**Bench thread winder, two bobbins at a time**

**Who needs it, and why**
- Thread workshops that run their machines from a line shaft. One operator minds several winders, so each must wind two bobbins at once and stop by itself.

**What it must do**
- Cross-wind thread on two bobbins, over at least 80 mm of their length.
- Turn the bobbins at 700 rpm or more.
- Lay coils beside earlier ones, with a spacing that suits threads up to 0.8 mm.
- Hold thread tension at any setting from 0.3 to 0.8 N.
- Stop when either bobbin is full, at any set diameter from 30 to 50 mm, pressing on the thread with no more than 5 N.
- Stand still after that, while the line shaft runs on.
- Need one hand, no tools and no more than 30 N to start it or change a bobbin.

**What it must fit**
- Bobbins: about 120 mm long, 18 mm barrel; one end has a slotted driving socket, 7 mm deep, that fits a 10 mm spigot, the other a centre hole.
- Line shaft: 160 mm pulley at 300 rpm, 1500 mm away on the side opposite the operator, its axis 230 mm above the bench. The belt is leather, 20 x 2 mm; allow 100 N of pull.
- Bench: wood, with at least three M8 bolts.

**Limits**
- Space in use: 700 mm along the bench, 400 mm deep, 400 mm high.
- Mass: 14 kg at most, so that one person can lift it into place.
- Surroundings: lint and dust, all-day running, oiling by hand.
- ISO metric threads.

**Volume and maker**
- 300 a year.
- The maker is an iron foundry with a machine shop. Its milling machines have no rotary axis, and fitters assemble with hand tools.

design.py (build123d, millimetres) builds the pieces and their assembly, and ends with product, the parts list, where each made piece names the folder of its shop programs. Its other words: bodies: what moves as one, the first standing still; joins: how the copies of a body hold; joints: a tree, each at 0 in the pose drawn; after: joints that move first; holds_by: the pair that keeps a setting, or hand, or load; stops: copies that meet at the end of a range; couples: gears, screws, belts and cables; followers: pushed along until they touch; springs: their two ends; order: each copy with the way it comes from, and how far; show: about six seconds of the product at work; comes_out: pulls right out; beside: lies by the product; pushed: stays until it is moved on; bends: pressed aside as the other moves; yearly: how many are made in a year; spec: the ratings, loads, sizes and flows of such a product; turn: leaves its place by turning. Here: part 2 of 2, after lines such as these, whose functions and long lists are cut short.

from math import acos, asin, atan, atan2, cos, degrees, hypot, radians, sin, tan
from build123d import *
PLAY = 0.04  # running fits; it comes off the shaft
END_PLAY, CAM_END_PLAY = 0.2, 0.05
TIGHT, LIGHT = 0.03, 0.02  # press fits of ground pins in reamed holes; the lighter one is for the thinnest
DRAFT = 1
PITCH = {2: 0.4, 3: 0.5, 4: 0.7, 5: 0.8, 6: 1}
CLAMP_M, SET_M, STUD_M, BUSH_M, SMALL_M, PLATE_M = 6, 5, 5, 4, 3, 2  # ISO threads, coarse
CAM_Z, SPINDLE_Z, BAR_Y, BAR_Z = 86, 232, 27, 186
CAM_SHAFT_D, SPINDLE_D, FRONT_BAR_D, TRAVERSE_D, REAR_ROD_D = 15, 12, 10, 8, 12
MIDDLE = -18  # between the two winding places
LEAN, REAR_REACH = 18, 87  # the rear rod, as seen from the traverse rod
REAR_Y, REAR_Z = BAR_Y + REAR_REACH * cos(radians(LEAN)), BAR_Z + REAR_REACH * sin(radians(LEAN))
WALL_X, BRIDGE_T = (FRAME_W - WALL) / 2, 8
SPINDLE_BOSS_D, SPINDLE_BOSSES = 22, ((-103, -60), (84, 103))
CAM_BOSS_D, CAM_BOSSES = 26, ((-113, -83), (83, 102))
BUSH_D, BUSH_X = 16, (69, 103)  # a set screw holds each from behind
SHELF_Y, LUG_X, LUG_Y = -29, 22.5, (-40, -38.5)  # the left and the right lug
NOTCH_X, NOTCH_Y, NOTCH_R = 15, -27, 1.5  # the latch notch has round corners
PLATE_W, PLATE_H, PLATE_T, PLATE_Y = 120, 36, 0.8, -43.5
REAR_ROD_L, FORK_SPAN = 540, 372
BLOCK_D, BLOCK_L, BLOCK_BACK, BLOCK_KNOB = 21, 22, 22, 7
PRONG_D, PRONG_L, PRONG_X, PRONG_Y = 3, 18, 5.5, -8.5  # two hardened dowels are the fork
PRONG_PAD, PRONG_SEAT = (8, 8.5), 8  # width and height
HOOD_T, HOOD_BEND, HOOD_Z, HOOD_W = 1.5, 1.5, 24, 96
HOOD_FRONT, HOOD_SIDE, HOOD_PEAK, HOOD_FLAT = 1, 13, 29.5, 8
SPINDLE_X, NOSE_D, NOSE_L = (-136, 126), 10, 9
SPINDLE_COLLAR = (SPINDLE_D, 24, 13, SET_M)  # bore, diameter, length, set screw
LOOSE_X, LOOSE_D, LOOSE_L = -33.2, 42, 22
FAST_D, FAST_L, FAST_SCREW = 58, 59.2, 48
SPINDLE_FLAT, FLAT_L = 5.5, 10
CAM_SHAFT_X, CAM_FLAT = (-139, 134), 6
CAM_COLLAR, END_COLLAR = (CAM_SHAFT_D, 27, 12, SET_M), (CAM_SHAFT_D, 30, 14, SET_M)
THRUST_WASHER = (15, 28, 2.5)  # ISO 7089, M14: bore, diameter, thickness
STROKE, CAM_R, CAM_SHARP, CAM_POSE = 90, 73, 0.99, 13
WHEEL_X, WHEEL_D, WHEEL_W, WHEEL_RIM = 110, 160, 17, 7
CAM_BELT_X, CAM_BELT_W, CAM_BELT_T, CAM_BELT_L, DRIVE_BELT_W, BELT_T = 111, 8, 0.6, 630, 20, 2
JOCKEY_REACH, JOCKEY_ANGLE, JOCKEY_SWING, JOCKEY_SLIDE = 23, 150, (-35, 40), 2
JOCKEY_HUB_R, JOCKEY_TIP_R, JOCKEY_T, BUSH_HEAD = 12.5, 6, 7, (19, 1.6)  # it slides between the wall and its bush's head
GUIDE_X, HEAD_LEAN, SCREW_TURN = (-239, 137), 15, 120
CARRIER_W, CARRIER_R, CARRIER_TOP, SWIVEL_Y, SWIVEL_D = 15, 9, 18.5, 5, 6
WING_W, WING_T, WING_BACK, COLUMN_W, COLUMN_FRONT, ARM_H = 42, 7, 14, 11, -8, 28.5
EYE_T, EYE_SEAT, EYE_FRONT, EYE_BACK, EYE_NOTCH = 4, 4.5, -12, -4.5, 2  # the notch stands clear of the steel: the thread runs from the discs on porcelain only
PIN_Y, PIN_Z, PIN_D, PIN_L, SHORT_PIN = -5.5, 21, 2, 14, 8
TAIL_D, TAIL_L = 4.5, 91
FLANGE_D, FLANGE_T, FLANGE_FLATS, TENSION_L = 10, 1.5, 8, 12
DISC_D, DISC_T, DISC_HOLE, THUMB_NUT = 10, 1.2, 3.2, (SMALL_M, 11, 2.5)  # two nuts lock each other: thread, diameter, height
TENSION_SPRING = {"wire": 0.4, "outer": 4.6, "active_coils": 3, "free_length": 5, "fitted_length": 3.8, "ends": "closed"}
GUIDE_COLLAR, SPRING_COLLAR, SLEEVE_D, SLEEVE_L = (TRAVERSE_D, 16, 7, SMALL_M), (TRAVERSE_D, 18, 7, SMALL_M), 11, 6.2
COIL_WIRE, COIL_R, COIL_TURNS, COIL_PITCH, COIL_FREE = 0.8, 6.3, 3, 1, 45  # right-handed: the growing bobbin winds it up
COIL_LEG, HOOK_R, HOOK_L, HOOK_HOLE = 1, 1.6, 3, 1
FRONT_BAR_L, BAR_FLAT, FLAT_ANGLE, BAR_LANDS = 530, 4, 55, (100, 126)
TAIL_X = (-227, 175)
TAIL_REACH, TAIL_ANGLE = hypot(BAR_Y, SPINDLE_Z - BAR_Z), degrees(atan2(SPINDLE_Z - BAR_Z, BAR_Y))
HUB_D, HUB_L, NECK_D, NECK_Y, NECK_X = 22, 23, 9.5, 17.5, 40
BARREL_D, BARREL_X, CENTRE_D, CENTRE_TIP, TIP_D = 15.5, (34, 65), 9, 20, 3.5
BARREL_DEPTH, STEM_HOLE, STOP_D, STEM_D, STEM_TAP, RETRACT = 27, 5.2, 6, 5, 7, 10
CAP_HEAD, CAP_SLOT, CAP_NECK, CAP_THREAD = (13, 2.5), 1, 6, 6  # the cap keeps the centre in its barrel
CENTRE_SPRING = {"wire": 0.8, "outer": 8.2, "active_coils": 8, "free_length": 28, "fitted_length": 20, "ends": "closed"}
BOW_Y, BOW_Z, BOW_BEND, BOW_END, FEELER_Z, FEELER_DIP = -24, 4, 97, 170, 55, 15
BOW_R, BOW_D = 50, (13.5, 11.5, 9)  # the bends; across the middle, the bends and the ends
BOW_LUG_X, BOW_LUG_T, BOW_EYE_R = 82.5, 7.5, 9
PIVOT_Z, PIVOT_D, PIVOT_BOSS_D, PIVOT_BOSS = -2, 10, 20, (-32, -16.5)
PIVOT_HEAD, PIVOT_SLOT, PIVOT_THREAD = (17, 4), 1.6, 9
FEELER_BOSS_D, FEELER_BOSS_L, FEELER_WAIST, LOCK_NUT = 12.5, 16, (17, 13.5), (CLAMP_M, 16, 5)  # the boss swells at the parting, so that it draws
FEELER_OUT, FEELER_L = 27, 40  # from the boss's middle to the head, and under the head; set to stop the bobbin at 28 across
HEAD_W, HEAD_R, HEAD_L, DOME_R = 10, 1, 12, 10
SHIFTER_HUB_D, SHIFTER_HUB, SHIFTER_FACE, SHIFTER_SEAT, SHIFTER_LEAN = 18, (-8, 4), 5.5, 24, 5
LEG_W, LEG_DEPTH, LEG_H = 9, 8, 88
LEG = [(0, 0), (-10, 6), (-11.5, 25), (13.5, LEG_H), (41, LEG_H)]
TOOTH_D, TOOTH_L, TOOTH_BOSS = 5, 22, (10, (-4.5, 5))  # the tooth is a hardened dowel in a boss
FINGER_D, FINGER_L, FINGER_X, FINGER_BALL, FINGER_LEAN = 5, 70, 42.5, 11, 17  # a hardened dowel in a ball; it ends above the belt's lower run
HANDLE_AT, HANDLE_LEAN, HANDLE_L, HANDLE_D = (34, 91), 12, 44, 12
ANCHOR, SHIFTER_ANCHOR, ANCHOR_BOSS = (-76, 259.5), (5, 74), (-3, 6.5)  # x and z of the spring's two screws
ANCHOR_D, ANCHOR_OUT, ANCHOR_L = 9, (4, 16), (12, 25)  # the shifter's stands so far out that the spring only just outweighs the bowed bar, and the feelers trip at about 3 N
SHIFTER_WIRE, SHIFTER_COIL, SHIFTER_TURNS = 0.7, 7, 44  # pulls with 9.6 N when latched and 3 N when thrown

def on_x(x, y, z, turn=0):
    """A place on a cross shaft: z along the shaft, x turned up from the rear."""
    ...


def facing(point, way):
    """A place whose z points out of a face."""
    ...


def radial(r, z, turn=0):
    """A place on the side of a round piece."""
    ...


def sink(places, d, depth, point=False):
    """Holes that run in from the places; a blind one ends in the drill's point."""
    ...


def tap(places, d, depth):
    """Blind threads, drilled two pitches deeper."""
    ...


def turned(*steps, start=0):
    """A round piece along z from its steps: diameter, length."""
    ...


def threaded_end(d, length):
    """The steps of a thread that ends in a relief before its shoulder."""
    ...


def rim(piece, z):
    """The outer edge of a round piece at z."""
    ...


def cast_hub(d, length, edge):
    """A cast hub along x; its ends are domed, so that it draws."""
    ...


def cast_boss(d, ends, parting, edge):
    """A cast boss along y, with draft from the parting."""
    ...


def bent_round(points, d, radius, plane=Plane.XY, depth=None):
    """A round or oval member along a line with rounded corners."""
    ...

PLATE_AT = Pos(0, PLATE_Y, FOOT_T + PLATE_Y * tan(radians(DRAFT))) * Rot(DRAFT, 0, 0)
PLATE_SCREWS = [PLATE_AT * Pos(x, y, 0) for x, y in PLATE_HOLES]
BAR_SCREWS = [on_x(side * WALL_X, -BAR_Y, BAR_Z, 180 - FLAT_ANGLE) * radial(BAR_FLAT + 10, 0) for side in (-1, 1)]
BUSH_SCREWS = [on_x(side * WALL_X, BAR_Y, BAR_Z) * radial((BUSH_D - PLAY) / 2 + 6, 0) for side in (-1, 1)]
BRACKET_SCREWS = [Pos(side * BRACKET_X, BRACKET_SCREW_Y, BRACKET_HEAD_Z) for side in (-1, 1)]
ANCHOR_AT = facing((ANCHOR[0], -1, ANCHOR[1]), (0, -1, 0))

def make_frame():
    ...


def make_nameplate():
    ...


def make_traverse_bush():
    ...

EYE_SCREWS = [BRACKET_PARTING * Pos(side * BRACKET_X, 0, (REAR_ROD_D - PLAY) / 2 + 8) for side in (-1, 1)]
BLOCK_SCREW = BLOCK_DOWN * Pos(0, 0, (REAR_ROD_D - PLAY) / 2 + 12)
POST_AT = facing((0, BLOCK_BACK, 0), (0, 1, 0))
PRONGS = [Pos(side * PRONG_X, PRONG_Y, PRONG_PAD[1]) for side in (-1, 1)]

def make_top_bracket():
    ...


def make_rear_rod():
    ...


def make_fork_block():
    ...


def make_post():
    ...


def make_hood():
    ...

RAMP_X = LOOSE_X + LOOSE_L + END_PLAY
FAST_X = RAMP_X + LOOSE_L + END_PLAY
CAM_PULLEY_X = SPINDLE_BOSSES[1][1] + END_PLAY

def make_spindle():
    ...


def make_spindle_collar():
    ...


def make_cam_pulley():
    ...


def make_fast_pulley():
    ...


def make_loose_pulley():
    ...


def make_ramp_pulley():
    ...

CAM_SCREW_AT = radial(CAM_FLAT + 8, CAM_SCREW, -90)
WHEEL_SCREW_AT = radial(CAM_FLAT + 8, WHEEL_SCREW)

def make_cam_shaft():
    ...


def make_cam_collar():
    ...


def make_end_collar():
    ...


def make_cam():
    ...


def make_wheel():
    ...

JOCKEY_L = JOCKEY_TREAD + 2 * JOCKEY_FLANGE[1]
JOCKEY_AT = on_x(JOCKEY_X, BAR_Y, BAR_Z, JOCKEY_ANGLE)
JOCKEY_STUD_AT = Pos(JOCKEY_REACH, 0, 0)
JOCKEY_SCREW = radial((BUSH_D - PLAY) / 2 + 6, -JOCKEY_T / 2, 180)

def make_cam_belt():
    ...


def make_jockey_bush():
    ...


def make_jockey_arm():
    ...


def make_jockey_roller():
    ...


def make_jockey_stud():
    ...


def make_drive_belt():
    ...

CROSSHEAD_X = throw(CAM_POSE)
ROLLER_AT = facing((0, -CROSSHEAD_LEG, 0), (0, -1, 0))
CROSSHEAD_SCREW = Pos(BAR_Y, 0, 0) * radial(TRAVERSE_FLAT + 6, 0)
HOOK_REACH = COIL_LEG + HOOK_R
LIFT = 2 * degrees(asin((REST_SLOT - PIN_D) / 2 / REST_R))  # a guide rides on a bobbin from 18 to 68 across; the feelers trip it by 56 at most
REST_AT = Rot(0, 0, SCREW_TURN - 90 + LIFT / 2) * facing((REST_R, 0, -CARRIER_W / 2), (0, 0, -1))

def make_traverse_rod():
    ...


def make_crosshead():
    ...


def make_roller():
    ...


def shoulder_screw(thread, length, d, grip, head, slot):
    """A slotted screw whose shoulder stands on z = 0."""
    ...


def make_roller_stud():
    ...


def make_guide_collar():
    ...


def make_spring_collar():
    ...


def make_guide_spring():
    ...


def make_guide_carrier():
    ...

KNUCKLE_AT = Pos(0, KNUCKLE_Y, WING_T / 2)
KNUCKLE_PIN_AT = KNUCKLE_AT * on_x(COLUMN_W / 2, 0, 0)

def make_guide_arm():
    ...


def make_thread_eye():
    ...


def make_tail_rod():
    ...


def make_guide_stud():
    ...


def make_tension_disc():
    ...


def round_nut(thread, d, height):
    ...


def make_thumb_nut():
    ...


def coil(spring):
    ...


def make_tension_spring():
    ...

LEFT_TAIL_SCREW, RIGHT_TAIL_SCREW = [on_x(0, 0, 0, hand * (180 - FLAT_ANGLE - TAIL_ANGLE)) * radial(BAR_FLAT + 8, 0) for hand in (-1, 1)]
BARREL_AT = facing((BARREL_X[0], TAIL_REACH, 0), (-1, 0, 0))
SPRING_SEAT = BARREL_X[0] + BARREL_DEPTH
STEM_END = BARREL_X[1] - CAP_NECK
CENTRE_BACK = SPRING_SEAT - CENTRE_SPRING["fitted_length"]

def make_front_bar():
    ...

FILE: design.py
def tail_arm_casting():
    with BuildPart() as arm:
        add(cast_hub(HUB_D, HUB_L, 2))
        with Locations((sum(BARREL_X) / 2, TAIL_REACH, 0)):
            add(cast_hub(BARREL_D, BARREL_X[1] - BARREL_X[0], 2.5))
        add(bent_round([(4, 0), (4, NECK_Y), (NECK_X, NECK_Y), (NECK_X, TAIL_REACH)], NECK_D, 11))
        fillet(arm.edges(Select.NEW), 3)
    return arm.part

def tail_arm(screw):
    with BuildPart() as arm:
        add(tail_arm_casting())
        sink([on_x(HUB_L, 0, 0)], FRONT_BAR_D, 2 * HUB_L)
        sink([screw], CLAMP_M, 12)
        sink([BARREL_AT], CENTRE_D, BARREL_DEPTH)
        sink([BARREL_AT], STEM_HOLE, 2 * BARREL_DEPTH)
    return arm.part


def make_left_tail_arm():
    return tail_arm(LEFT_TAIL_SCREW)


def make_right_tail_arm():
    return tail_arm(RIGHT_TAIL_SCREW)


def make_tail_centre():
    with BuildPart() as centre:
        stop = SPRING_SEAT - RETRACT
        turned((TIP_D, 4), (CENTRE_D - PLAY, CENTRE_BACK - CENTRE_TIP - 4), (STOP_D, stop - CENTRE_BACK), (STEM_D, STEM_END - stop), start=CENTRE_TIP)
        fillet(rim(centre, CENTRE_TIP), 1.5)
        chamfer(rim(centre, CENTRE_TIP + 4), 2)
        tap([Pos(0, 0, STEM_END)], SMALL_M, STEM_TAP)
    return centre.part


def make_centre_cap():
    return shoulder_screw(SMALL_M, CAP_THREAD, STEM_D, CAP_NECK, CAP_HEAD, CAP_SLOT)


def make_centre_spring():
    return coil(CENTRE_SPRING)


# ---------------------------------------------------------------- stop motion

BOW_AT = Pos(0, -BAR_Y, BAR_Z)
FEELERS = [Pos(MIDDLE + side * BOW_END, BOW_Y, FEELER_Z) * Rot(-90 - FEELER_DIP, 0, 0) for side in (-1, 1)]
FEELER_SEATS = [at * Pos(0, 0, FEELER_BOSS_L / 2) for at in FEELERS]
PIVOT_AT = BOW_AT * facing((0, PIVOT_BOSS[1] + END_PLAY / 2, PIVOT_Z), (0, -1, 0))
SHIFTER_AT = Pos((PIVOT_AT * Pos(0, 0, -SHIFTER_FACE)).position) * Rot(SHIFTER_LEAN, 0, 0)
HUB_FACE = SHIFTER_AT.inverse() * PIVOT_AT
TOOTH_X, TOOTH_Z = NOTCH_X + TOOTH_D / 2, LEG_H * cos(radians(SHIFTER_LEAN))
TOOTH_AT = SHIFTER_AT.inverse() * facing((TOOTH_X, NOTCH_Y, SHIFTER_AT.position.Z + TOOTH_Z), (0, 1, 0))
FINGER_AT = Pos(FINGER_X, 0, LEG_H) * Rot(0, FINGER_LEAN, 0) * Rot(180 - FINGER_LEAN, 0, 0)
SHIFTER_ANCHOR_AT = facing((SHIFTER_ANCHOR[0], ANCHOR_BOSS[1], SHIFTER_ANCHOR[1]), (0, 1, 0))
ANCHORS = [ANCHOR_AT, SHIFTER_AT * SHIFTER_ANCHOR_AT]
ANCHOR_HEADS = [at * Pos(0, 0, out) for at, out in zip(ANCHORS, ANCHOR_OUT)]
HOOKS = [(at * Pos(0, 0, -0.5)).position for at in ANCHOR_HEADS]
SPRING_WAY, SPRING_HOOK = (HOOKS[1] - HOOKS[0]).normalized(), SHIFTER_COIL - 2 * SHIFTER_WIRE - SMALL_M / 2
SPRING_ENDS = [HOOKS[0] + SPRING_WAY * SPRING_HOOK, HOOKS[1] - SPRING_WAY * SPRING_HOOK]  # the hooks are left undrawn, and both lengths are over the coils alone
SHIFTER_SPRING = {"wire": SHIFTER_WIRE, "outer": SHIFTER_COIL, "active_coils": SHIFTER_TURNS, "free_length": round((SHIFTER_TURNS + 1) * SHIFTER_WIRE, 1),
                  "fitted_length": round((SPRING_ENDS[1] - SPRING_ENDS[0]).length, 1), "ends": "hooks"}


def bow_casting(stock=0):
    """The bowed bar before it is machined; it draws along y."""
    rise = FEELER_Z - BOW_Z - 3
    slope = degrees(atan2(rise, BOW_END - BOW_BEND))
    start = BOW_BEND - BOW_R * tan(radians(slope / 2))
    bend = [(start + BOW_R * sin(radians(a)), BOW_R * (1 - cos(radians(a))), a, BOW_D[1]) for a in (slope * k / 3 for k in range(4))]
    half = bend + [(BOW_END, rise, slope, BOW_D[2])]
    with BuildPart() as boss:
        for z, tilt, (high, wide) in ((-FEELER_BOSS_L / 2, 0, 2 * [FEELER_BOSS_D]), (0, FEELER_DIP, FEELER_WAIST), (FEELER_BOSS_L / 2, 0, 2 * [FEELER_BOSS_D])):
            with BuildSketch(Plane(Pos(0, 0, z) * Rot(tilt, 0, 90))):
                Ellipse(high / 2, wide / 2)
        loft(ruled=True)
    with BuildPart() as bow:
        for x, z, turn, d in [(-x, z, -turn, d) for x, z, turn, d in half[::-1]] + [(0, 0, 0, BOW_D[0])] + half:
            with BuildSketch(Plane((MIDDLE + x, BOW_Y, BOW_Z + z), x_dir=(0, 1, 0), z_dir=(cos(radians(turn)), 0, sin(radians(turn))))):
                Circle(d / 2)
        loft(ruled=True)
        with Locations((0, 0, PIVOT_Z)):
            add(cast_boss(PIVOT_BOSS_D, (PIVOT_BOSS[0] - stock, PIVOT_BOSS[1] + stock), BOW_Y, 0.5))
        fillet(bow.edges(Select.NEW), 2)
        with Locations(*FEELERS):
            add(boss.part)
        fillet(bow.edges(Select.NEW), 2)
        with BuildPart(mode=Mode.PRIVATE) as lug:
            with BuildSketch(Plane.XZ.offset(-BOW_Y)):
                RectangleRounded(BOW_LUG_T, 2 * BOW_EYE_R + 2, 2)
            extrude(amount=BOW_Y - BOW_EYE_R - 1, taper=DRAFT)
            with BuildSketch(Plane.YZ), Locations((BOW_Y / 2, 0)):
                SlotCenterToCenter(-BOW_Y, 2 * BOW_EYE_R + 2)
            extrude(amount=BOW_LUG_T, both=True, mode=Mode.INTERSECT)
        with Locations((-BOW_LUG_X, 0, 0), (BOW_LUG_X, 0, 0)):
            add(lug.part)
    return bow.part


def make_bowed_bar():
    with BuildPart() as bow:
        add(bow_casting())
        sink([on_x(WALL_X, 0, 0)], FRONT_BAR_D, 2 * WALL_X)
        sink([facing((0, PIVOT_BOSS[0], PIVOT_Z), (0, -1, 0))], PIVOT_D, PIVOT_BOSS[1] - PIVOT_BOSS[0])
        sink(FEELER_SEATS, CLAMP_M, FEELER_BOSS_L)
    return bow.part


def make_lock_nut():
    return round_nut(*LOCK_NUT)


def feeler_blank():
    """The feeler screw as if it were turned from round bar."""
    with BuildPart() as blank:
        turned(*threaded_end(CLAMP_M, FEELER_L), (1.5 * HEAD_W, HEAD_L - DOME_R), start=-FEELER_L)
        chamfer(rim(blank, -FEELER_L), 0.75 * PITCH[CLAMP_M])
        with BuildSketch(Plane.XZ), Locations((0, HEAD_L - DOME_R)):
            Circle(DOME_R)
            Rectangle(0.75 * HEAD_W, DOME_R, align=Align.MIN, mode=Mode.INTERSECT)
        revolve(axis=Axis.Z)
    return blank.part


def make_feeler_screw():
    with BuildPart() as screw:
        add(feeler_blank())
        with BuildSketch():
            RectangleRounded(HEAD_W, HEAD_W, HEAD_R)
        extrude(amount=FEELER_L, both=True, mode=Mode.INTERSECT)
    return screw.part


def shifter_casting():
    """The shifter before it is machined; the belt runs between its leg and its finger."""
    with BuildPart() as handle:
        with BuildSketch():
            with BuildLine():
                side = Spline((4.8, -2), (4.5, 10), (HANDLE_D / 2, 33), (4.5, HANDLE_L - 4), (0, HANDLE_L), tangents=((0, 1), (-1, 0)))
                root = RadiusArc((0, -6.8), side @ 0, -4.8)
                Line(side @ 1, root @ 0)
            make_face()
        revolve(axis=Axis.Y)
    with BuildPart() as shifter:
        add(bent_round(LEG, LEG_W, LEG_W - 1, Plane.XZ, LEG_DEPTH))
        for (x, z), d, ends in (((0, 0), SHIFTER_HUB_D, SHIFTER_HUB), ((TOOTH_X, LEG_H), *TOOTH_BOSS), (SHIFTER_ANCHOR, ANCHOR_D, ANCHOR_BOSS)):
            with Locations((x, 0, z)):
                add(cast_boss(d, ends, 0, 1))
        with Locations(FINGER_AT):
            Sphere(FINGER_BALL / 2)
        add(Pos(HANDLE_AT[0], 0, HANDLE_AT[1]) * Rot(0, HANDLE_LEAN, 0) * Rot(90, 0, 0) * handle.part)
    return shifter.part


def make_shifter():
    with BuildPart() as shifter:
        add(shifter_casting())
        sink([HUB_FACE * Pos(0, 0, 10)], SHIFTER_SEAT, 10)
        sink([HUB_FACE], CLAMP_M, PIVOT_THREAD + 2)
        sink([TOOTH_AT], TOOTH_D - TIGHT, TOOTH_L + 5)
        sink([FINGER_AT * Pos(0, 0, FINGER_BALL / 2 + 1)], FINGER_D - TIGHT, FINGER_BALL + 2)
        sink([SHIFTER_ANCHOR_AT], SMALL_M, ANCHOR_BOSS[1] - ANCHOR_BOSS[0] + 1)
    return shifter.part

def make_shifter_screw():
    return shoulder_screw(CLAMP_M, PIVOT_THREAD, PIVOT_D, PIVOT_BOSS[1] - PIVOT_BOSS[0] + END_PLAY, PIVOT_HEAD, PIVOT_SLOT)


def make_shifter_spring():
    return coil(SHIFTER_SPRING)


# ---------------------------------------------------------------- standard parts

def set_screw(d, length):
    with BuildPart() as screw:  # ISO 4026
        turned((d, length), start=-length)
        chamfer(rim(screw, -length), 0.12 * d)
        with BuildSketch():
            RegularPolygon(d / 4, 6, major_radius=False)
        extrude(amount=-0.4 * d, mode=Mode.SUBTRACT)
    return screw.part


def cheese_screw(d, length):
    with BuildPart() as screw:  # ISO 1207
        head = {3: (5.5, 2), 5: (8.5, 3.3), 6: (10, 3.9)}[d]
        turned((d, length), head, start=-length)
        chamfer(rim(screw, -length), 0.12 * d)
        fillet(rim(screw, head[1]), d / 6)
        with Locations((0, 0, head[1])):
            Box(2 * d, d / 4, 0.8 * head[1], rotation=(0, 0, 35), mode=Mode.SUBTRACT)
    return screw.part


def pan_screw(d, length):
    with BuildPart() as screw:  # ISO 7045
        head = {2: (4, 1.6), 3: (5.6, 2.4)}[d]
        turned((d, length), head, start=-length)
        fillet(rim(screw, head[1]), 0.4 * d)
        with Locations((0, 0, head[1])), PolarLocations(0, 2, angular_range=180):
            Box(d, d / 5, head[1], mode=Mode.SUBTRACT)
    return screw.part


def dowel(d, length):
    with BuildPart() as pin:  # ISO 8734
        turned((d, length))
        chamfer(pin.edges().filter_by(GeomType.CIRCLE), d / 10)
    return pin.part


def hex_nut():
    with BuildPart() as nut:  # ISO 4032, M3
        with BuildSketch():
            RegularPolygon(2.75, 6, major_radius=False)
        extrude(amount=2.4)
        Hole(1.5)
    return nut.part


def washer(bore, d, thickness):
    with BuildPart() as ring:
        turned((d, thickness))
        Hole(bore / 2)
    return ring.part


# ---------------------------------------------------------------- places

SPINDLE_AT, CAM_SHAFT_AT = on_x(0, 0, SPINDLE_Z), on_x(0, 0, CAM_Z, CAM_POSE)
CAM_AT, WHEEL_AT = CAM_SHAFT_AT * Rot(0, 0, 90), CAM_SHAFT_AT * Pos(0, 0, WHEEL_X)
FAST_AT, CAM_PULLEY_AT = SPINDLE_AT * Pos(0, 0, FAST_X), SPINDLE_AT * Pos(0, 0, CAM_PULLEY_X)
SPINDLE_COLLARS = [SPINDLE_AT * Pos(0, 0, x) for x in (SPINDLE_BOSSES[0][1] + END_PLAY, LOOSE_X - END_PLAY - SPINDLE_COLLAR[2], SPINDLE_BOSSES[1][0] - END_PLAY - SPINDLE_COLLAR[2])]
CAM_COLLARS = [CAM_SHAFT_AT * Pos(0, 0, x) for x in (CAM_BOSSES[0][1] + CAM_END_PLAY + THRUST_WASHER[2], CAM_BOSSES[1][0] - CAM_END_PLAY - CAM_COLLAR[2], CAM_BOSSES[0][0] - END_PLAY - CAM_COLLAR[2], CAM_SHAFT_X[0] - END_PLAY)]
SPINDLE_SCREWS = [at * radial((SPINDLE_D - PLAY) / 2 + 6, SPINDLE_COLLAR[2] / 2) for at in SPINDLE_COLLARS]
THRUST_SCREWS = [at * radial((CAM_SHAFT_D - PLAY) / 2 + 8, CAM_COLLAR[2] / 2) for at in CAM_COLLARS[:2]]
CAM_COLLAR_SCREWS = [at * radial((CAM_SHAFT_D - PLAY) / 2 + 6, size[2] / 2) for at, size in zip(CAM_COLLARS[2:], (CAM_COLLAR, END_COLLAR))]
HUB_SCREWS = [CAM_AT * CAM_SCREW_AT, WHEEL_AT * WHEEL_SCREW_AT]
FAST_SCREW_AT = FAST_AT * radial(SPINDLE_FLAT + 20, FAST_SCREW)
CROSSHEAD_AT = on_x(CROSSHEAD_X, 0, BAR_Z)

FORK_X = [MIDDLE + side * FORK_SPAN / 2 for side in (-1, 1)]
FORKS = [Pos(x, REAR_Y, REAR_Z) * Rot(LEAN, 0, 0) for x in FORK_X]
CARRIERS = [on_x(x, BAR_Y, BAR_Z, HEAD_LEAN) for x in GUIDE_X]
STUDS = [Pos(x, BAR_Y, BAR_Z) * Rot(HEAD_LEAN, 0, 0) * Pos(0, SWIVEL_Y, CARRIER_TOP) for x in GUIDE_X]
SWIVELS = [atan2(x - fork, REAR_REACH + PRONG_Y - SWIVEL_Y) for x, fork in zip(GUIDE_X, FORK_X)]
ARMS = [at * Rot(0, 0, degrees(swivel)) for at, swivel in zip(STUDS, SWIVELS)]
TO_ROD = [Vector(REAR_Y - at.position.Y, REAR_Z - at.position.Z) for at in (arm * KNUCKLE_AT for arm in ARMS)]
SLOPES = [atan2(way.Y, way.X) + asin((BLOCK_D + TAIL_D) / 2 / way.length) for way in TO_ROD]
TAIL_RODS = [at * KNUCKLE_AT * Rot(degrees(atan(tan(slope - radians(HEAD_LEAN)) * cos(swivel))) - 90, 0, 0) for at, slope, swivel in zip(ARMS, SLOPES, SWIVELS)]
PINS = [at * on_x(side * COLUMN_W / -2, PIN_Y, PIN_Z) * Rot(0, 90 - 90 * side, 0) for at, side in zip(ARMS, (-1, 1))]
TENSIONS = [at * Pos(0, 0, ARM_H + END_PLAY / 2 + FLANGE_T) for at in STUDS]
NUT_Z = 2 * DISC_T + TENSION_SPRING["fitted_length"]
GUIDE_COLLARS = [at * Rot(0, 0, SCREW_TURN) * Pos(0, 0, -(CARRIER_W + END_PLAY) / 2 - GUIDE_COLLAR[2]) for at in CARRIERS]
SPRING_COLLARS = [at * Pos(0, 0, (CARRIER_W + END_PLAY) / 2 + SLEEVE_L) for at in CARRIERS]
GUIDE_SPRINGS = [at * Pos(0, 0, (CARRIER_W + END_PLAY / 2) / 2 + HOOK_R) for at in CARRIERS]
GUIDE_SCREWS = [at * radial((TRAVERSE_D - PLAY) / 2 + 6, GUIDE_COLLAR[2] / 2, turn) for places, turn in ((GUIDE_COLLARS, 0), (SPRING_COLLARS, SCREW_TURN)) for at in places]

TAILS = [Pos(x, -BAR_Y, BAR_Z) * Rot(TAIL_ANGLE, 0, 0) * Rot(0, flip, 0) for x, flip in zip(TAIL_X, (180, 0))]
CENTRES = [at * on_x(0, TAIL_REACH, 0) for at in TAILS]
TAIL_SCREWS = [on_x(x, -BAR_Y, BAR_Z, 180 - FLAT_ANGLE) * radial(BAR_FLAT + 8, 0) for x in TAIL_X]
FEELER_HEADS = [BOW_AT * at * Pos(0, 0, FEELER_OUT) for at in FEELERS]

if __name__ == "__main__":
    plate_screw, spindle_collar, cam_collar, collar_screw = pan_screw(2, 5), make_spindle_collar(), make_cam_collar(), set_screw(5, 6)
    disc = make_tension_disc()
    assembly = Compound(children=[
        Location() * make_frame(),  # Frame-1
        PLATE_AT * make_nameplate(),  # Nameplate-1
        *[at * Pos(0, 0, PLATE_T) * plate_screw for at in PLATE_SCREWS],  # Plate screw
        on_x(-BUSH_X[1], BAR_Y, BAR_Z) * make_traverse_bush(),  # Traverse bush-1
        on_x(BUSH_X[0], BAR_Y, BAR_Z) * make_jockey_bush(),  # Jockey bush-1
        *[at * set_screw(4, 6) for at in BUSH_SCREWS],  # Bush screw
        Location() * make_top_bracket(),  # Top bracket-1
        *[at * cheese_screw(6, 16) for at in BRACKET_SCREWS],  # Bracket screw
        on_x(MIDDLE, REAR_Y, REAR_Z) * make_rear_rod(),  # Rear rod-1
        *[at * set_screw(6, 8) for at in EYE_SCREWS],  # Rod screw
        *[at * make_fork_block() for at in FORKS],  # Fork block
        *[at * prong * Pos(0, 0, -PRONG_SEAT) * dowel(PRONG_D, PRONG_L) for at in FORKS for prong in PRONGS],  # Fork pin
        *[at * BLOCK_SCREW * cheese_screw(6, 12) for at in FORKS],  # Block screw
        *[at * POST_AT * make_post() for at in FORKS],  # Post
        *[at * make_hood() for at in FORKS],  # Hood
        Pos(-137, 0, 0) * make_drive_belt(),  # Drive belt-1
        SPINDLE_AT * make_spindle(),  # Spindle-1
        *[at * spindle_collar for at in SPINDLE_COLLARS],  # Spindle collar
        *[at * collar_screw for at in SPINDLE_SCREWS],  # Spindle collar screw
        SPINDLE_AT * Pos(0, 0, LOOSE_X) * make_loose_pulley(),  # Loose pulley-1
        SPINDLE_AT * Pos(0, 0, RAMP_X) * make_ramp_pulley(),  # Ramp pulley-1
        FAST_AT * make_fast_pulley(),  # Fast pulley-1
        FAST_SCREW_AT * set_screw(6, 20),  # Fast pulley screw-1
        CAM_PULLEY_AT * make_cam_pulley(),  # Cam pulley-1
        on_x(CAM_BELT_X, 0, 0) * make_cam_belt(),  # Cam belt-1
        JOCKEY_AT * make_jockey_arm(),  # Jockey arm-1
        JOCKEY_AT * JOCKEY_SCREW * set_screw(4, 6),  # Jockey screw-1
        JOCKEY_AT * JOCKEY_STUD_AT * make_jockey_stud(),  # Jockey stud-1
        JOCKEY_AT * JOCKEY_STUD_AT * Pos(0, 0, END_PLAY / 2) * make_jockey_roller(),  # Jockey roller-1
        CAM_SHAFT_AT * make_cam_shaft(),  # Cam shaft-1
        CAM_AT * make_cam(),  # Cam-1
        WHEEL_AT * make_wheel(),  # Wheel-1
        *[at * set_screw(6, 8) for at in HUB_SCREWS],  # Hub screw
        *[at * cam_collar for at in CAM_COLLARS[:3]],  # Cam collar
        CAM_COLLARS[3] * make_end_collar(),  # End collar-1
        *[at * collar_screw for at in CAM_COLLAR_SCREWS],  # Cam collar screw
        *[at * cheese_screw(5, 8) for at in THRUST_SCREWS],  # Thrust collar screw
        CAM_COLLARS[0] * Pos(0, 0, -THRUST_WASHER[2]) * washer(*THRUST_WASHER),  # Thrust washer-1
        on_x(0, BAR_Y, BAR_Z) * make_traverse_rod(),  # Traverse rod-1
        CROSSHEAD_AT * make_crosshead(),  # Crosshead-1
        CROSSHEAD_AT * CROSSHEAD_SCREW * collar_screw,  # Crosshead screw-1
        CROSSHEAD_AT * ROLLER_AT * make_roller_stud(),  # Roller stud-1
        CROSSHEAD_AT * ROLLER_AT * Pos(0, 0, END_PLAY / 2) * make_roller(),  # Roller-1
        *[at * make_guide_collar() for at in GUIDE_COLLARS],  # Guide collar
        *[at * make_spring_collar() for at in SPRING_COLLARS],  # Spring collar
        *[at * cheese_screw(3, 6) for at in GUIDE_SCREWS],  # Guide collar screw
        *[at * make_guide_spring() for at in GUIDE_SPRINGS],  # Guide spring
        *[at * make_guide_carrier() for at in CARRIERS],  # Guide carrier
        *[at * REST_AT * Pos(0, 0, -SHORT_PIN / 2) * dowel(PIN_D, SHORT_PIN) for at in CARRIERS],  # Rest pin
        *[at * make_guide_stud() for at in STUDS],  # Guide stud
        *[at * make_guide_arm() for at in ARMS],  # Guide arm
        *[at * Pos(0, EYE_BACK, ARM_H - EYE_SEAT) * make_thread_eye() for at in ARMS],  # Thread eye
        *[at * dowel(PIN_D, PIN_L) for at in PINS],  # Threading pin
        *[at * KNUCKLE_AT * on_x(-SHORT_PIN / 2, 0, 0) * dowel(PIN_D, SHORT_PIN) for at in ARMS],  # Knuckle pin
        *[at * make_tail_rod() for at in TAIL_RODS],  # Tail rod
        *[at * flip * disc for at in TENSIONS for flip in (Pos(), Pos(0, 0, 2 * DISC_T) * Rot(180, 0, 0))],  # Tension disc
        *[at * Pos(0, 0, 2 * DISC_T) * make_tension_spring() for at in TENSIONS],  # Tension spring
        *[at * Pos(0, 0, z) * make_thumb_nut() for at in TENSIONS for z in (NUT_Z, NUT_Z + THUMB_NUT[2])],  # Thumb nut
        on_x(0, -BAR_Y, BAR_Z, 180 - FLAT_ANGLE) * make_front_bar(),  # Front bar-1
        *[at * cheese_screw(5, 10) for at in BAR_SCREWS],  # Bar screw
        TAILS[0] * make_left_tail_arm(),  # Left tail arm-1
        TAILS[1] * make_right_tail_arm(),  # Right tail arm-1
        *[at * cheese_screw(6, 8) for at in TAIL_SCREWS],  # Tail screw
        *[at * make_tail_centre() for at in CENTRES],  # Tail centre
        *[at * Pos(0, 0, CENTRE_BACK) * make_centre_spring() for at in CENTRES],  # Centre spring
        *[at * Pos(0, 0, STEM_END) * make_centre_cap() for at in CENTRES],  # Centre cap
        BOW_AT * make_bowed_bar(),  # Bowed bar-1
        *[at * make_feeler_screw() for at in FEELER_HEADS],  # Feeler screw
        *[BOW_AT * at * make_lock_nut() for at in FEELER_SEATS],  # Lock nut
        SHIFTER_AT * make_shifter(),  # Shifter-1
        PIVOT_AT * make_shifter_screw(),  # Shifter screw-1
        SHIFTER_AT * TOOTH_AT * Pos(0, 0, -TOOTH_L) * dowel(TOOTH_D, TOOTH_L),  # Latch pin-1
        SHIFTER_AT * FINGER_AT * Pos(0, 0, 0.5 - FINGER_BALL / 2) * dowel(FINGER_D, FINGER_L),  # Belt finger-1
        ANCHOR_HEADS[0] * pan_screw(3, ANCHOR_L[0]),  # Spring anchor-1
        ANCHOR_HEADS[1] * pan_screw(3, ANCHOR_L[1]),  # Shifter anchor-1
        *[at * hex_nut() for at in ANCHORS],  # Anchor nut
        facing(SPRING_ENDS[0], SPRING_WAY) * make_shifter_spring(),  # Shifter spring-1
    ])


def made(material, finish, *names, **more):
    return {name: {"folder": name.lower().replace(" ", "_"), "material": material, "finish": finish, **more} for name in names}


def thread(male, d, a, b):
    return {"male": male, "d": d, "pitch": PITCH[d], "from": a, "to": b}


def slotted(d, length):
    return {"bought": f"ISO 1207 slotted cheese head screw M{d}x{length}", "material": "steel", "finish": OXIDE, "threads": [thread(True, d, [0, 0, 0], [0, 0, -length])]}


def hardened(d, length):
    return {"bought": f"ISO 8734 hardened dowel pin {d}x{length}", "material": "bearing steel 100Cr6", "finish": OXIDE}


def stock(name):
    return {"bought": name, "finish": OXIDE}


def copies(name, *numbers):
    return [f"{name}-{n}" for n in numbers or (1,)]


def each(n, *names):
    return [f"{name}-{n}" for name in names]


def pair(i, name):
    return copies(name, 2 * i + 1, 2 * i + 2)


def spot(at, x=0, y=0, z=0):
    return list((at * Pos(x, y, z)).position)


def way(at, sign=1):
    return list(at.z_axis.direction * sign)


def put(names, direction, travel):
    return {"put": names, "from": direction, "travel": travel}


def screw_in(name, places, travel=14, first=1):
    return [put([f"{name}-{n}"], way(at), travel) for n, at in enumerate(places, first)]


RIGHT, LEFT, UP, FRONT, BACK = [1, 0, 0], [-1, 0, 0], [0, 0, 1], [0, -1, 0], [0, 1, 0]
SIDES = list(enumerate(("left", "right")))
TRIP, TOOTH_R = 5, hypot(TOOTH_X, TOOTH_Z)
THROW = [degrees(asin(side * (LUG_X - TOOTH_D / 2) / TOOTH_R) - asin(TOOTH_X / TOOTH_R)) for side in (-1, 1)]  # leg and finger move the belt 32, from the fast pulley to the flat of the loose ones
HOOD_TIP = [degrees(slope + acos((BLOCK_D / 2 + TAIL_D) / hypot(HOOD_FRONT, HOOD_Z)) + atan2(HOOD_FRONT, HOOD_Z)) - LEAN for slope in SLOPES]  # tipped forward for oiling, a hood lies on its tail rod
RIGHT_SET = sum(SPINDLE_X) - sum(TAIL_X)

FEELER_BACK = FEELER_OUT - FEELER_BOSS_L / 2 - LOCK_NUT[2]
TAIL_RANGES = [(-45, -BAR_LANDS[1] - 3 - TAIL_X[0]), (BAR_LANDS[1] + 3 - TAIL_X[1], 60)]
JAPAN, BROWN, OXIDE, BLACK = "#1d1a17 paint", "#3a2b1d paint", "#33281f phosphated steel", "#1f1b18 phosphated steel"
TURNING = "free-cutting steel 11SMnPb30"

product = {
    "name": "Two-ended bench thread winder",
    "yearly": 300,
    "pieces": {
        **made("cast iron", JAPAN, "Frame", "Wheel", "Cam"),
        **made("cast iron", BROWN, "Top bracket"),
        **made("ductile iron", JAPAN, "Bowed bar", "Left tail arm", "Right tail arm"),
        **made("ductile iron", BROWN, "Shifter", "Fork block"),
        **made("cast iron", OXIDE, "Loose pulley", "Ramp pulley", "Fast pulley"),
        **made("cast iron", BLACK, "Traverse bush", "Jockey bush", "Crosshead", "Jockey roller"),
        **made("steel C45", OXIDE, "Spindle", "Cam shaft", "Rear rod"),
        **made("alloy steel 42CrMo4", OXIDE, "Traverse rod", "Front bar", "Tail rod", "Guide stud"),
        **made("alloy steel 42CrMo4", BLACK, "Shifter screw"),
        **made(TURNING, BLACK, "Spindle collar", "Cam pulley", "Cam collar", "Guide collar", "Spring collar", "Guide carrier", "Guide arm", "Jockey arm"),
        **made(TURNING, OXIDE, "End collar", "Post", "Thumb nut", "Lock nut", "Feeler screw", "Centre cap"),
        **made(TURNING, "#8f887c chrome", "Tension disc"),
        **made("case-hardening steel 16MnCr5", OXIDE, "Roller", "Roller stud", "Jockey stud", "Tail centre"),
        **made("spring steel", OXIDE, "Guide spring", "Tension spring", "Centre spring", "Shifter spring"),
        **made("steel DC01", BROWN, "Hood"),
        **made("brass C260", "#3f3422 paint", "Nameplate"),
        "Cam belt": {"bought": f"endless woven cotton belt {CAM_BELT_W} x {CAM_BELT_T} x {CAM_BELT_L}", "material": "fabric", "finish": "#1f1a16 fabric"},
        "Drive belt": {"bought": "laced flat leather belt 20 x 2", "material": "leather", "finish": "#3d2f21 leather"},
        "Thread eye": {"bought": "notched porcelain thread guide 11 x 4", "material": "porcelain", "finish": "#d8d0bc porcelain"},
        "Plate screw": stock("ISO7045 M2x5"), "Spring anchor": stock(f"ISO7045 M3x{ANCHOR_L[0]}"), "Shifter anchor": stock(f"ISO7045 M3x{ANCHOR_L[1]}"),
        "Anchor nut": stock("ISO4032 M3"), "Thrust washer": stock("ISO7089 M14"),
        "Spindle collar screw": stock("ISO4026 M5x6"), "Cam collar screw": stock("ISO4026 M5x6"), "Crosshead screw": stock("ISO4026 M5x6"),
        "Fast pulley screw": stock("ISO4026 M6x20"), "Hub screw": stock("ISO4026 M6x8"), "Rod screw": stock("ISO4026 M6x8"), "Bush screw": stock("ISO4026 M4x6"), "Jockey screw": stock("ISO4026 M4x6"),
        "Latch pin": hardened(TOOTH_D, TOOTH_L), "Belt finger": hardened(FINGER_D, FINGER_L), "Fork pin": hardened(PRONG_D, PRONG_L),
        "Threading pin": hardened(PIN_D, PIN_L), "Knuckle pin": hardened(PIN_D, SHORT_PIN), "Rest pin": hardened(PIN_D, SHORT_PIN),
        "Bracket screw": slotted(6, 16), "Block screw": slotted(6, 12), "Tail screw": slotted(6, 8),
        "Bar screw": slotted(5, 10), "Thrust collar screw": slotted(5, 8), "Guide collar screw": slotted(3, 6),
    },
    "bodies": {
        "frame": ["Frame-1"],  # the fork blocks slide and turn on the rear rod until the fitter clamps them
        "spindle": each(1, "Spindle", "Fast pulley", "Fast pulley screw", "Cam pulley") + copies("Spindle collar", 1, 2, 3) + copies("Spindle collar screw", 1, 2, 3),
        "loose pulley": ["Loose pulley-1"],
        "ramp pulley": ["Ramp pulley-1"],
        "jockey": each(1, "Jockey arm", "Jockey screw", "Jockey stud"),
        "jockey roller": ["Jockey roller-1"],
        "cam": each(1, "Cam shaft", "Cam", "Wheel", "End collar", "Thrust washer") + copies("Hub screw", 1, 2) + copies("Cam collar", 1, 2, 3) + copies("Cam collar screw", 1, 2) + copies("Thrust collar screw", 1, 2),
        "traverse": each(1, "Traverse rod", "Crosshead", "Crosshead screw", "Roller stud", "Roller") + copies("Guide collar", 1, 2) + copies("Spring collar", 1, 2) + copies("Guide collar screw", 1, 2, 3, 4),  # the roller turns freely on its stud
        **{f"{side} head": each(i + 1, "Guide carrier", "Guide stud", "Rest pin") for i, side in SIDES},
        **{f"{side} discs": pair(i, "Tension disc") for i, side in SIDES},  # the thread parts them
        **{f"{side} nuts": pair(i, "Thumb nut") for i, side in SIDES},  # turned one after the other
        **{f"{side} guide": each(i + 1, "Guide arm", "Thread eye", "Threading pin", "Knuckle pin") for i, side in SIDES},
        **{f"{side} tail rod": [f"Tail rod-{i + 1}"] for i, side in SIDES},
        **{f"{side} hood": [f"Hood-{i + 1}"] for i, side in SIDES},
        **{f"{side} tail": [f"{side.title()} tail arm-1", f"Tail screw-{i + 1}"] for i, side in SIDES},
        **{f"{side} centre": each(i + 1, "Tail centre", "Centre cap") for i, side in SIDES},  # each is also free to turn in its barrel
        "bowed bar": ["Bowed bar-1"] + copies("Lock nut", 1, 2),  # a lock nut is eased while its feeler is set
        **{f"{side} feeler": [f"Feeler screw-{i + 1}"] for i, side in SIDES},
        "shifter": each(1, "Shifter", "Shifter screw", "Latch pin", "Belt finger", "Shifter anchor") + ["Anchor nut-2"],
    },
    "joins": [
        ["Latch pin-1", "Shifter-1", "press"], ["Belt finger-1", "Shifter-1", "press"], ["Cam pulley-1", "Spindle-1", "press"],
        *[[pin, f"Fork block-{i + 1}", "press"] for i, _ in SIDES for pin in pair(i, "Fork pin")],
        *[join for n in (1, 2) for join in (
            [*each(n, "Rest pin", "Guide carrier"), "press"],
            [*each(n, "Knuckle pin", "Guide arm"), "press"],
            [*each(n, "Threading pin", "Guide arm"), "press"],
            [*each(n, "Thread eye", "Guide arm"), "glue"])],
    ],
    "joints": [
        {"name": "spindle", "type": "hinge", "on": "frame", "moves": "spindle", "at": spot(SPINDLE_AT), "axis": RIGHT},
        *[{"name": name, "type": "hinge", "on": "spindle", "moves": name, "at": spot(SPINDLE_AT, z=x + LOOSE_L / 2), "axis": RIGHT} for name, x in (("loose pulley", LOOSE_X), ("ramp pulley", RAMP_X))],
        {"name": "cam", "type": "hinge", "on": "frame", "moves": "cam", "at": spot(CAM_AT), "axis": RIGHT},
        {"name": "jockey", "type": "turn-slide", "on": "frame", "moves": "jockey", "at": spot(JOCKEY_AT, z=-JOCKEY_T / 2), "axis": RIGHT,
         "range": {"turn": JOCKEY_SWING, "slide": [-JOCKEY_SLIDE, JOCKEY_SLIDE]}, "holds_by": ["Jockey screw-1", "Jockey bush-1"]},
        {"name": "jockey roller", "type": "hinge", "on": "jockey", "moves": "jockey roller", "at": spot(JOCKEY_AT * JOCKEY_STUD_AT, z=JOCKEY_L / 2), "axis": RIGHT},
        {"name": "traverse", "type": "slide", "on": "frame", "moves": "traverse", "at": [0, BAR_Y, BAR_Z], "axis": RIGHT, "range": [-STROKE / 2 - CROSSHEAD_X, STROKE / 2 - CROSSHEAD_X]},
        *[joint for i, side in SIDES for joint in (
            {"name": f"{side} lift", "type": "hinge", "on": "traverse", "moves": f"{side} head", "at": spot(CARRIERS[i]), "axis": LEFT, "range": [0, LIFT]},
            {"name": f"{side} swivel", "type": "hinge", "on": f"{side} head", "moves": f"{side} guide", "at": spot(STUDS[i], z=ARM_H / 2), "axis": way(STUDS[i]), "range": [-14, 72]},
            {"name": f"{side} knuckle", "type": "hinge", "on": f"{side} guide", "moves": f"{side} tail rod", "at": spot(TAIL_RODS[i]), "axis": way(ARMS[i] * KNUCKLE_PIN_AT), "range": [-3, 45]},
            {"name": f"{side} hood", "type": "hinge", "on": "frame", "moves": f"{side} hood", "at": spot(FORKS[i]), "axis": RIGHT, "range": [0, HOOD_TIP[i]], "holds_by": "hand"},
            {"name": f"{side} discs", "type": "hinge", "on": f"{side} head", "moves": f"{side} discs", "at": spot(TENSIONS[i], z=DISC_T), "axis": way(STUDS[i])},
            {"name": f"{side} tension", "type": "screw", "on": f"{side} head", "moves": f"{side} nuts", "at": spot(TENSIONS[i], z=NUT_Z), "axis": way(STUDS[i]), "pitch": PITCH[SMALL_M],
             "range": [-576, 576], "holds_by": pair(i, "Thumb nut")},  # the range of setting: turned further, the nuts close the spring or come off
            {"name": f"{side} tail", "type": "slide", "on": "frame", "moves": f"{side} tail", "at": spot(TAILS[i]), "axis": RIGHT, "range": TAIL_RANGES[i], "comes_out": True,
             "holds_by": [f"Tail screw-{i + 1}", "Front bar-1"]},
            {"name": f"{side} centre", "type": "slide", "on": f"{side} tail", "moves": f"{side} centre", "at": spot(CENTRES[i], z=CENTRE_BACK), "axis": way(CENTRES[i]), "range": [0, RETRACT]})],
        {"name": "trip", "type": "hinge", "on": "frame", "moves": "bowed bar", "at": spot(BOW_AT), "axis": RIGHT, "range": [0, TRIP]},
        *[{"name": f"{side} feeler", "type": "screw", "on": "bowed bar", "moves": f"{side} feeler", "at": spot(FEELER_HEADS[i]), "axis": way(FEELER_HEADS[i]), "pitch": PITCH[CLAMP_M],
           "range": [-360 * FEELER_BACK, 360 * (FEELER_L - FEELER_BACK)], "comes_out": True, "holds_by": [f"Lock nut-{i + 1}", "Bowed bar-1"]} for i, side in SIDES],  # it takes its lock nut along, and so is free five turns sooner
        {"name": "shift", "type": "hinge", "on": "bowed bar", "moves": "shifter", "at": spot(PIVOT_AT), "axis": way(PIVOT_AT, -1), "range": THROW, "after": {"trip": TRIP},
         "holds_by": ["Latch pin-1", "Frame-1"]},
    ],
    "stops": [
        {"joint": "jockey.slide", "at": JOCKEY_SLIDE, "between": ["Jockey arm-1", "Jockey bush-1"]},
        {"joint": "trip", "at": 0, "between": ["Latch pin-1", "Frame-1"]},
        {"joint": "trip", "at": TRIP, "between": ["Bowed bar-1", "Frame-1"]},
        *[{"joint": "shift", "at": end, "between": ["Latch pin-1", "Frame-1"]} for end in THROW],
        *[stop for i, side in SIDES for stop in (
            *[{"joint": f"{side} lift", "at": end, "between": each(i + 1, "Rest pin", "Guide collar")} for end in (0, LIFT)],
            {"joint": f"{side} hood", "at": 0, "between": each(i + 1, "Hood", "Post")},
            {"joint": f"{side} hood", "at": HOOD_TIP[i], "between": each(i + 1, "Hood", "Tail rod")},
            {"joint": f"{side} tail", "at": TAIL_RANGES[i][1 - i], "between": [f"Tail screw-{i + 1}", "Front bar-1"]},
            {"joint": f"{side} feeler", "at": -360 * FEELER_BACK, "between": each(i + 1, "Feeler screw", "Lock nut")},
            {"joint": f"{side} centre", "at": 0, "between": [f"Centre cap-{i + 1}", f"{side.title()} tail arm-1"]},
            {"joint": f"{side} centre", "at": RETRACT, "between": [f"Tail centre-{i + 1}", f"{side.title()} tail arm-1"]})],
    ],
    "couples": [{"follows": "cam", "drive": "spindle", "between": ["Wheel-1", "Cam pulley-1"], "belt": "Cam belt-1"},
                {"follows": "jockey roller", "drive": "spindle", "between": ["Jockey roller-1", "Cam pulley-1"], "belt": "Cam belt-1", "crossed": True}],
    "bends": [["Cam belt-1", copy] for copy in each(1, "Jockey roller", "Jockey stud")],
    "followers": [
        {"joint": "traverse", "between": ["Roller-1", "Cam-1"], "pushed": True},
        *[{"joint": f"{side} knuckle", "between": each(i + 1, "Tail rod", "Fork block"), **how} for i, side in SIDES for how in ({"pushed": True}, {"toward": -1})],  # the block lifts the tail, and its weight lays it down
        *[{"joint": f"{side} swivel", "between": [f"Tail rod-{i + 1}", *pair(i, "Fork pin")], "pushed": True} for i, side in SIDES],
    ],
    "springs": [
        {"copy": "Shifter spring-1", "from": ["frame", list(SPRING_ENDS[0])], "to": ["shifter", list(SPRING_ENDS[1])]},
        *[spring for i, side in SIDES for spring in (
            {"copy": f"Centre spring-{i + 1}", "from": [f"{side} centre", spot(CENTRES[i], z=CENTRE_BACK)], "to": [f"{side} tail", spot(CENTRES[i], z=SPRING_SEAT)]},
            {"copy": f"Tension spring-{i + 1}", "from": [f"{side} discs", spot(TENSIONS[i], z=2 * DISC_T)], "to": [f"{side} nuts", spot(TENSIONS[i], z=NUT_Z)]},
            {"copy": f"Guide spring-{i + 1}", "from": [f"{side} head", spot(GUIDE_SPRINGS[i], COIL_R, -HOOK_REACH, -HOOK_R - HOOK_L)],
             "to": ["traverse", spot(GUIDE_SPRINGS[i], COIL_R, HOOK_REACH, COIL_TURNS * COIL_PITCH + HOOK_R + HOOK_L)]})],
    ],
    "order": [
        put(["Frame-1"], UP, 300), put(["Nameplate-1"], UP, 10), *screw_in("Plate screw", PLATE_SCREWS, 8), *screw_in("Anchor nut", ANCHORS[:1]), *screw_in("Spring anchor", ANCHORS[:1]),
        put(["Traverse bush-1"], LEFT, 40), *screw_in("Bush screw", BUSH_SCREWS[:1]),
        put(["Cam-1"], BACK, 170), put(copies("Cam collar", 1, 2), BACK, 60), put(["Thrust washer-1"], BACK, 60), put(["Cam shaft-1"], LEFT, 260),
        put(["Cam collar-3"], LEFT, 30), put(["End collar-1"], LEFT, 20), put(["Wheel-1"], RIGHT, 40),
        *screw_in("Thrust collar screw", THRUST_SCREWS), *screw_in("Cam collar screw", CAM_COLLAR_SCREWS), *screw_in("Hub screw", HUB_SCREWS),
        {"group": "crosshead", "steps": [put(["Crosshead-1"], UP, 30), put(["Roller-1"], [0, 0, -1], 10), *screw_in("Roller stud", [CROSSHEAD_AT * ROLLER_AT], 20)]},
        {"put": ["@crosshead"], "path": [[0, 0, 12], [0, 90, 0]]}, put(["Traverse rod-1"], LEFT, 280), *screw_in("Crosshead screw", [CROSSHEAD_AT * CROSSHEAD_SCREW]),
        {"group": "stop motion", "steps": [
            put(["Bowed bar-1"], UP, 30), *screw_in("Lock nut", FEELER_HEADS), *screw_in("Feeler screw", FEELER_HEADS, 45),  # each lock nut is run onto its screw first
            put(["Shifter-1"], way(PIVOT_AT, -1), 20), put(["Latch pin-1"], BACK, 15), put(["Belt finger-1"], way(SHIFTER_AT * FINGER_AT), 15),
            *screw_in("Anchor nut", ANCHORS[1:], first=2), *screw_in("Shifter anchor", ANCHORS[1:]), *screw_in("Shifter screw", [PIVOT_AT], 35)]},
        put(["@stop motion"], FRONT, 130), put(["Front bar-1"], LEFT, 370), *screw_in("Bar screw", BAR_SCREWS),
        put(["Shifter spring-1"], [0, 0, -1], 10),
        *[put([copy], BACK, 80) for copy in copies("Spindle collar", 1, 2, 3) + each(1, "Loose pulley", "Ramp pulley", "Fast pulley")],
        {"group": "spindle", "steps": [put(["Spindle-1"], UP, 30), put(["Cam pulley-1"], RIGHT, 30)]}, put(["@spindle"], RIGHT, 250),
        *screw_in("Spindle collar screw", SPINDLE_SCREWS), *screw_in("Fast pulley screw", [FAST_SCREW_AT], 30),
        {"group": "jockey", "steps": [put(["Jockey arm-1"], UP, 30), put(["Jockey roller-1"], RIGHT, 15), put(["Jockey stud-1"], RIGHT, 22), put(["Jockey bush-1"], RIGHT, 45)]},
        put(["Cam belt-1"], RIGHT, 160), {**put(["@jockey"], RIGHT, 100), "turn": {"at": spot(JOCKEY_AT), "axis": RIGHT, "angle": JOCKEY_SWING[0]}},
        *screw_in("Bush screw", BUSH_SCREWS[1:], first=2), *screw_in("Jockey screw", [JOCKEY_AT * JOCKEY_SCREW]),
        *[step for i, side in SIDES for step in (
            {"group": f"{side} head", "steps": [
                put([f"Guide arm-{i + 1}"], UP, 30), put([f"Tail rod-{i + 1}"], way(TAIL_RODS[i]), 12), put([f"Knuckle pin-{i + 1}"], way(ARMS[i] * KNUCKLE_PIN_AT), 12),
                put([f"Threading pin-{i + 1}"], way(PINS[i]), 14), put([f"Thread eye-{i + 1}"], way(STUDS[i]), 10),
                put([f"Guide carrier-{i + 1}"], way(STUDS[i], -1), 10), put([f"Rest pin-{i + 1}"], LEFT, 8),
                *[put([copy], way(STUDS[i]), 40) for copy in (f"Guide stud-{i + 1}", *pair(i, "Tension disc"), f"Tension spring-{i + 1}", *pair(i, "Thumb nut"))]]},
            *[put([copy], (LEFT, RIGHT)[i], 70) for copy in [f"Spring collar-{i + 1}", f"Guide spring-{i + 1}", f"@{side} head", f"Guide collar-{i + 1}"][::1 - 2 * i]])],
        *screw_in("Guide collar screw", GUIDE_SCREWS, 8),
        *[step for i, side in SIDES for step in (
            {"group": f"{side} tail", "steps": [
                put([f"{side.title()} tail arm-1"], UP, 30), *[put([copy], way(CENTRES[i], -1), 35) for copy in each(i + 1, "Centre spring", "Tail centre")],
                put([f"Centre cap-{i + 1}"], way(CENTRES[i]), 15)]},
            put([f"@{side} tail"], (LEFT, RIGHT)[i], 90))],
        *screw_in("Tail screw", TAIL_SCREWS),
        put(["Top bracket-1"], UP, 90), *screw_in("Bracket screw", BRACKET_SCREWS, 25),
        *[step for i, side in SIDES for step in (
            {"group": f"{side} fork", "steps": [put([f"Fork block-{i + 1}"], UP, 30), put(pair(i, "Fork pin"), way(FORKS[i]), 12), put([f"Post-{i + 1}"], way(FORKS[i] * POST_AT), 15)]},
            put([f"@{side} fork"], way(FORKS[i], -1), 30), put([f"Hood-{i + 1}"], way(FORKS[i]), 40))],
        put(["Drive belt-1"], BACK, 130), put(["Rear rod-1"], LEFT, 520), *screw_in("Rod screw", EYE_SCREWS), *screw_in("Block screw", [at * BLOCK_SCREW for at in FORKS]),
    ],
    "spec": {"grams": 11000, "work": [{"drive": "spindle", "by": "motor", "out": "traverse", "travel": 24, "newtons": 10, "rated": 800}],  # the lay of one spindle turn; the motor is the line shaft's belt
             "loads": [{"joint": "spindle", "newton_metres": 0.8}, {"on": "Fast pulley-1", "newtons": 100, "way": FRONT}, {"on": "Ramp pulley-1", "newtons": 12, "way": FRONT}]},  # the belt at work, and idle
    "beside": ["Drive belt-1"],
    "show": [
        {"move": {"right tail": RIGHT_SET, "left centre": RETRACT, "right centre": RETRACT}, "seconds": 0.7}, {"move": {"left centre": 1, "right centre": 1}, "seconds": 0.4},
        {"move": {"spindle": -2700, "left lift": 7, "right lift": 7}, "seconds": 4, "steady": True},
        {"move": {"trip": TRIP}, "seconds": 0.3}, {"move": {"shift": THROW[0]}, "seconds": 0.4},
        {"move": {"shift": 0, "left lift": 0, "right lift": 0}, "seconds": 0.6}, {"move": {"trip": 0}, "seconds": 0.2},
    ],
}
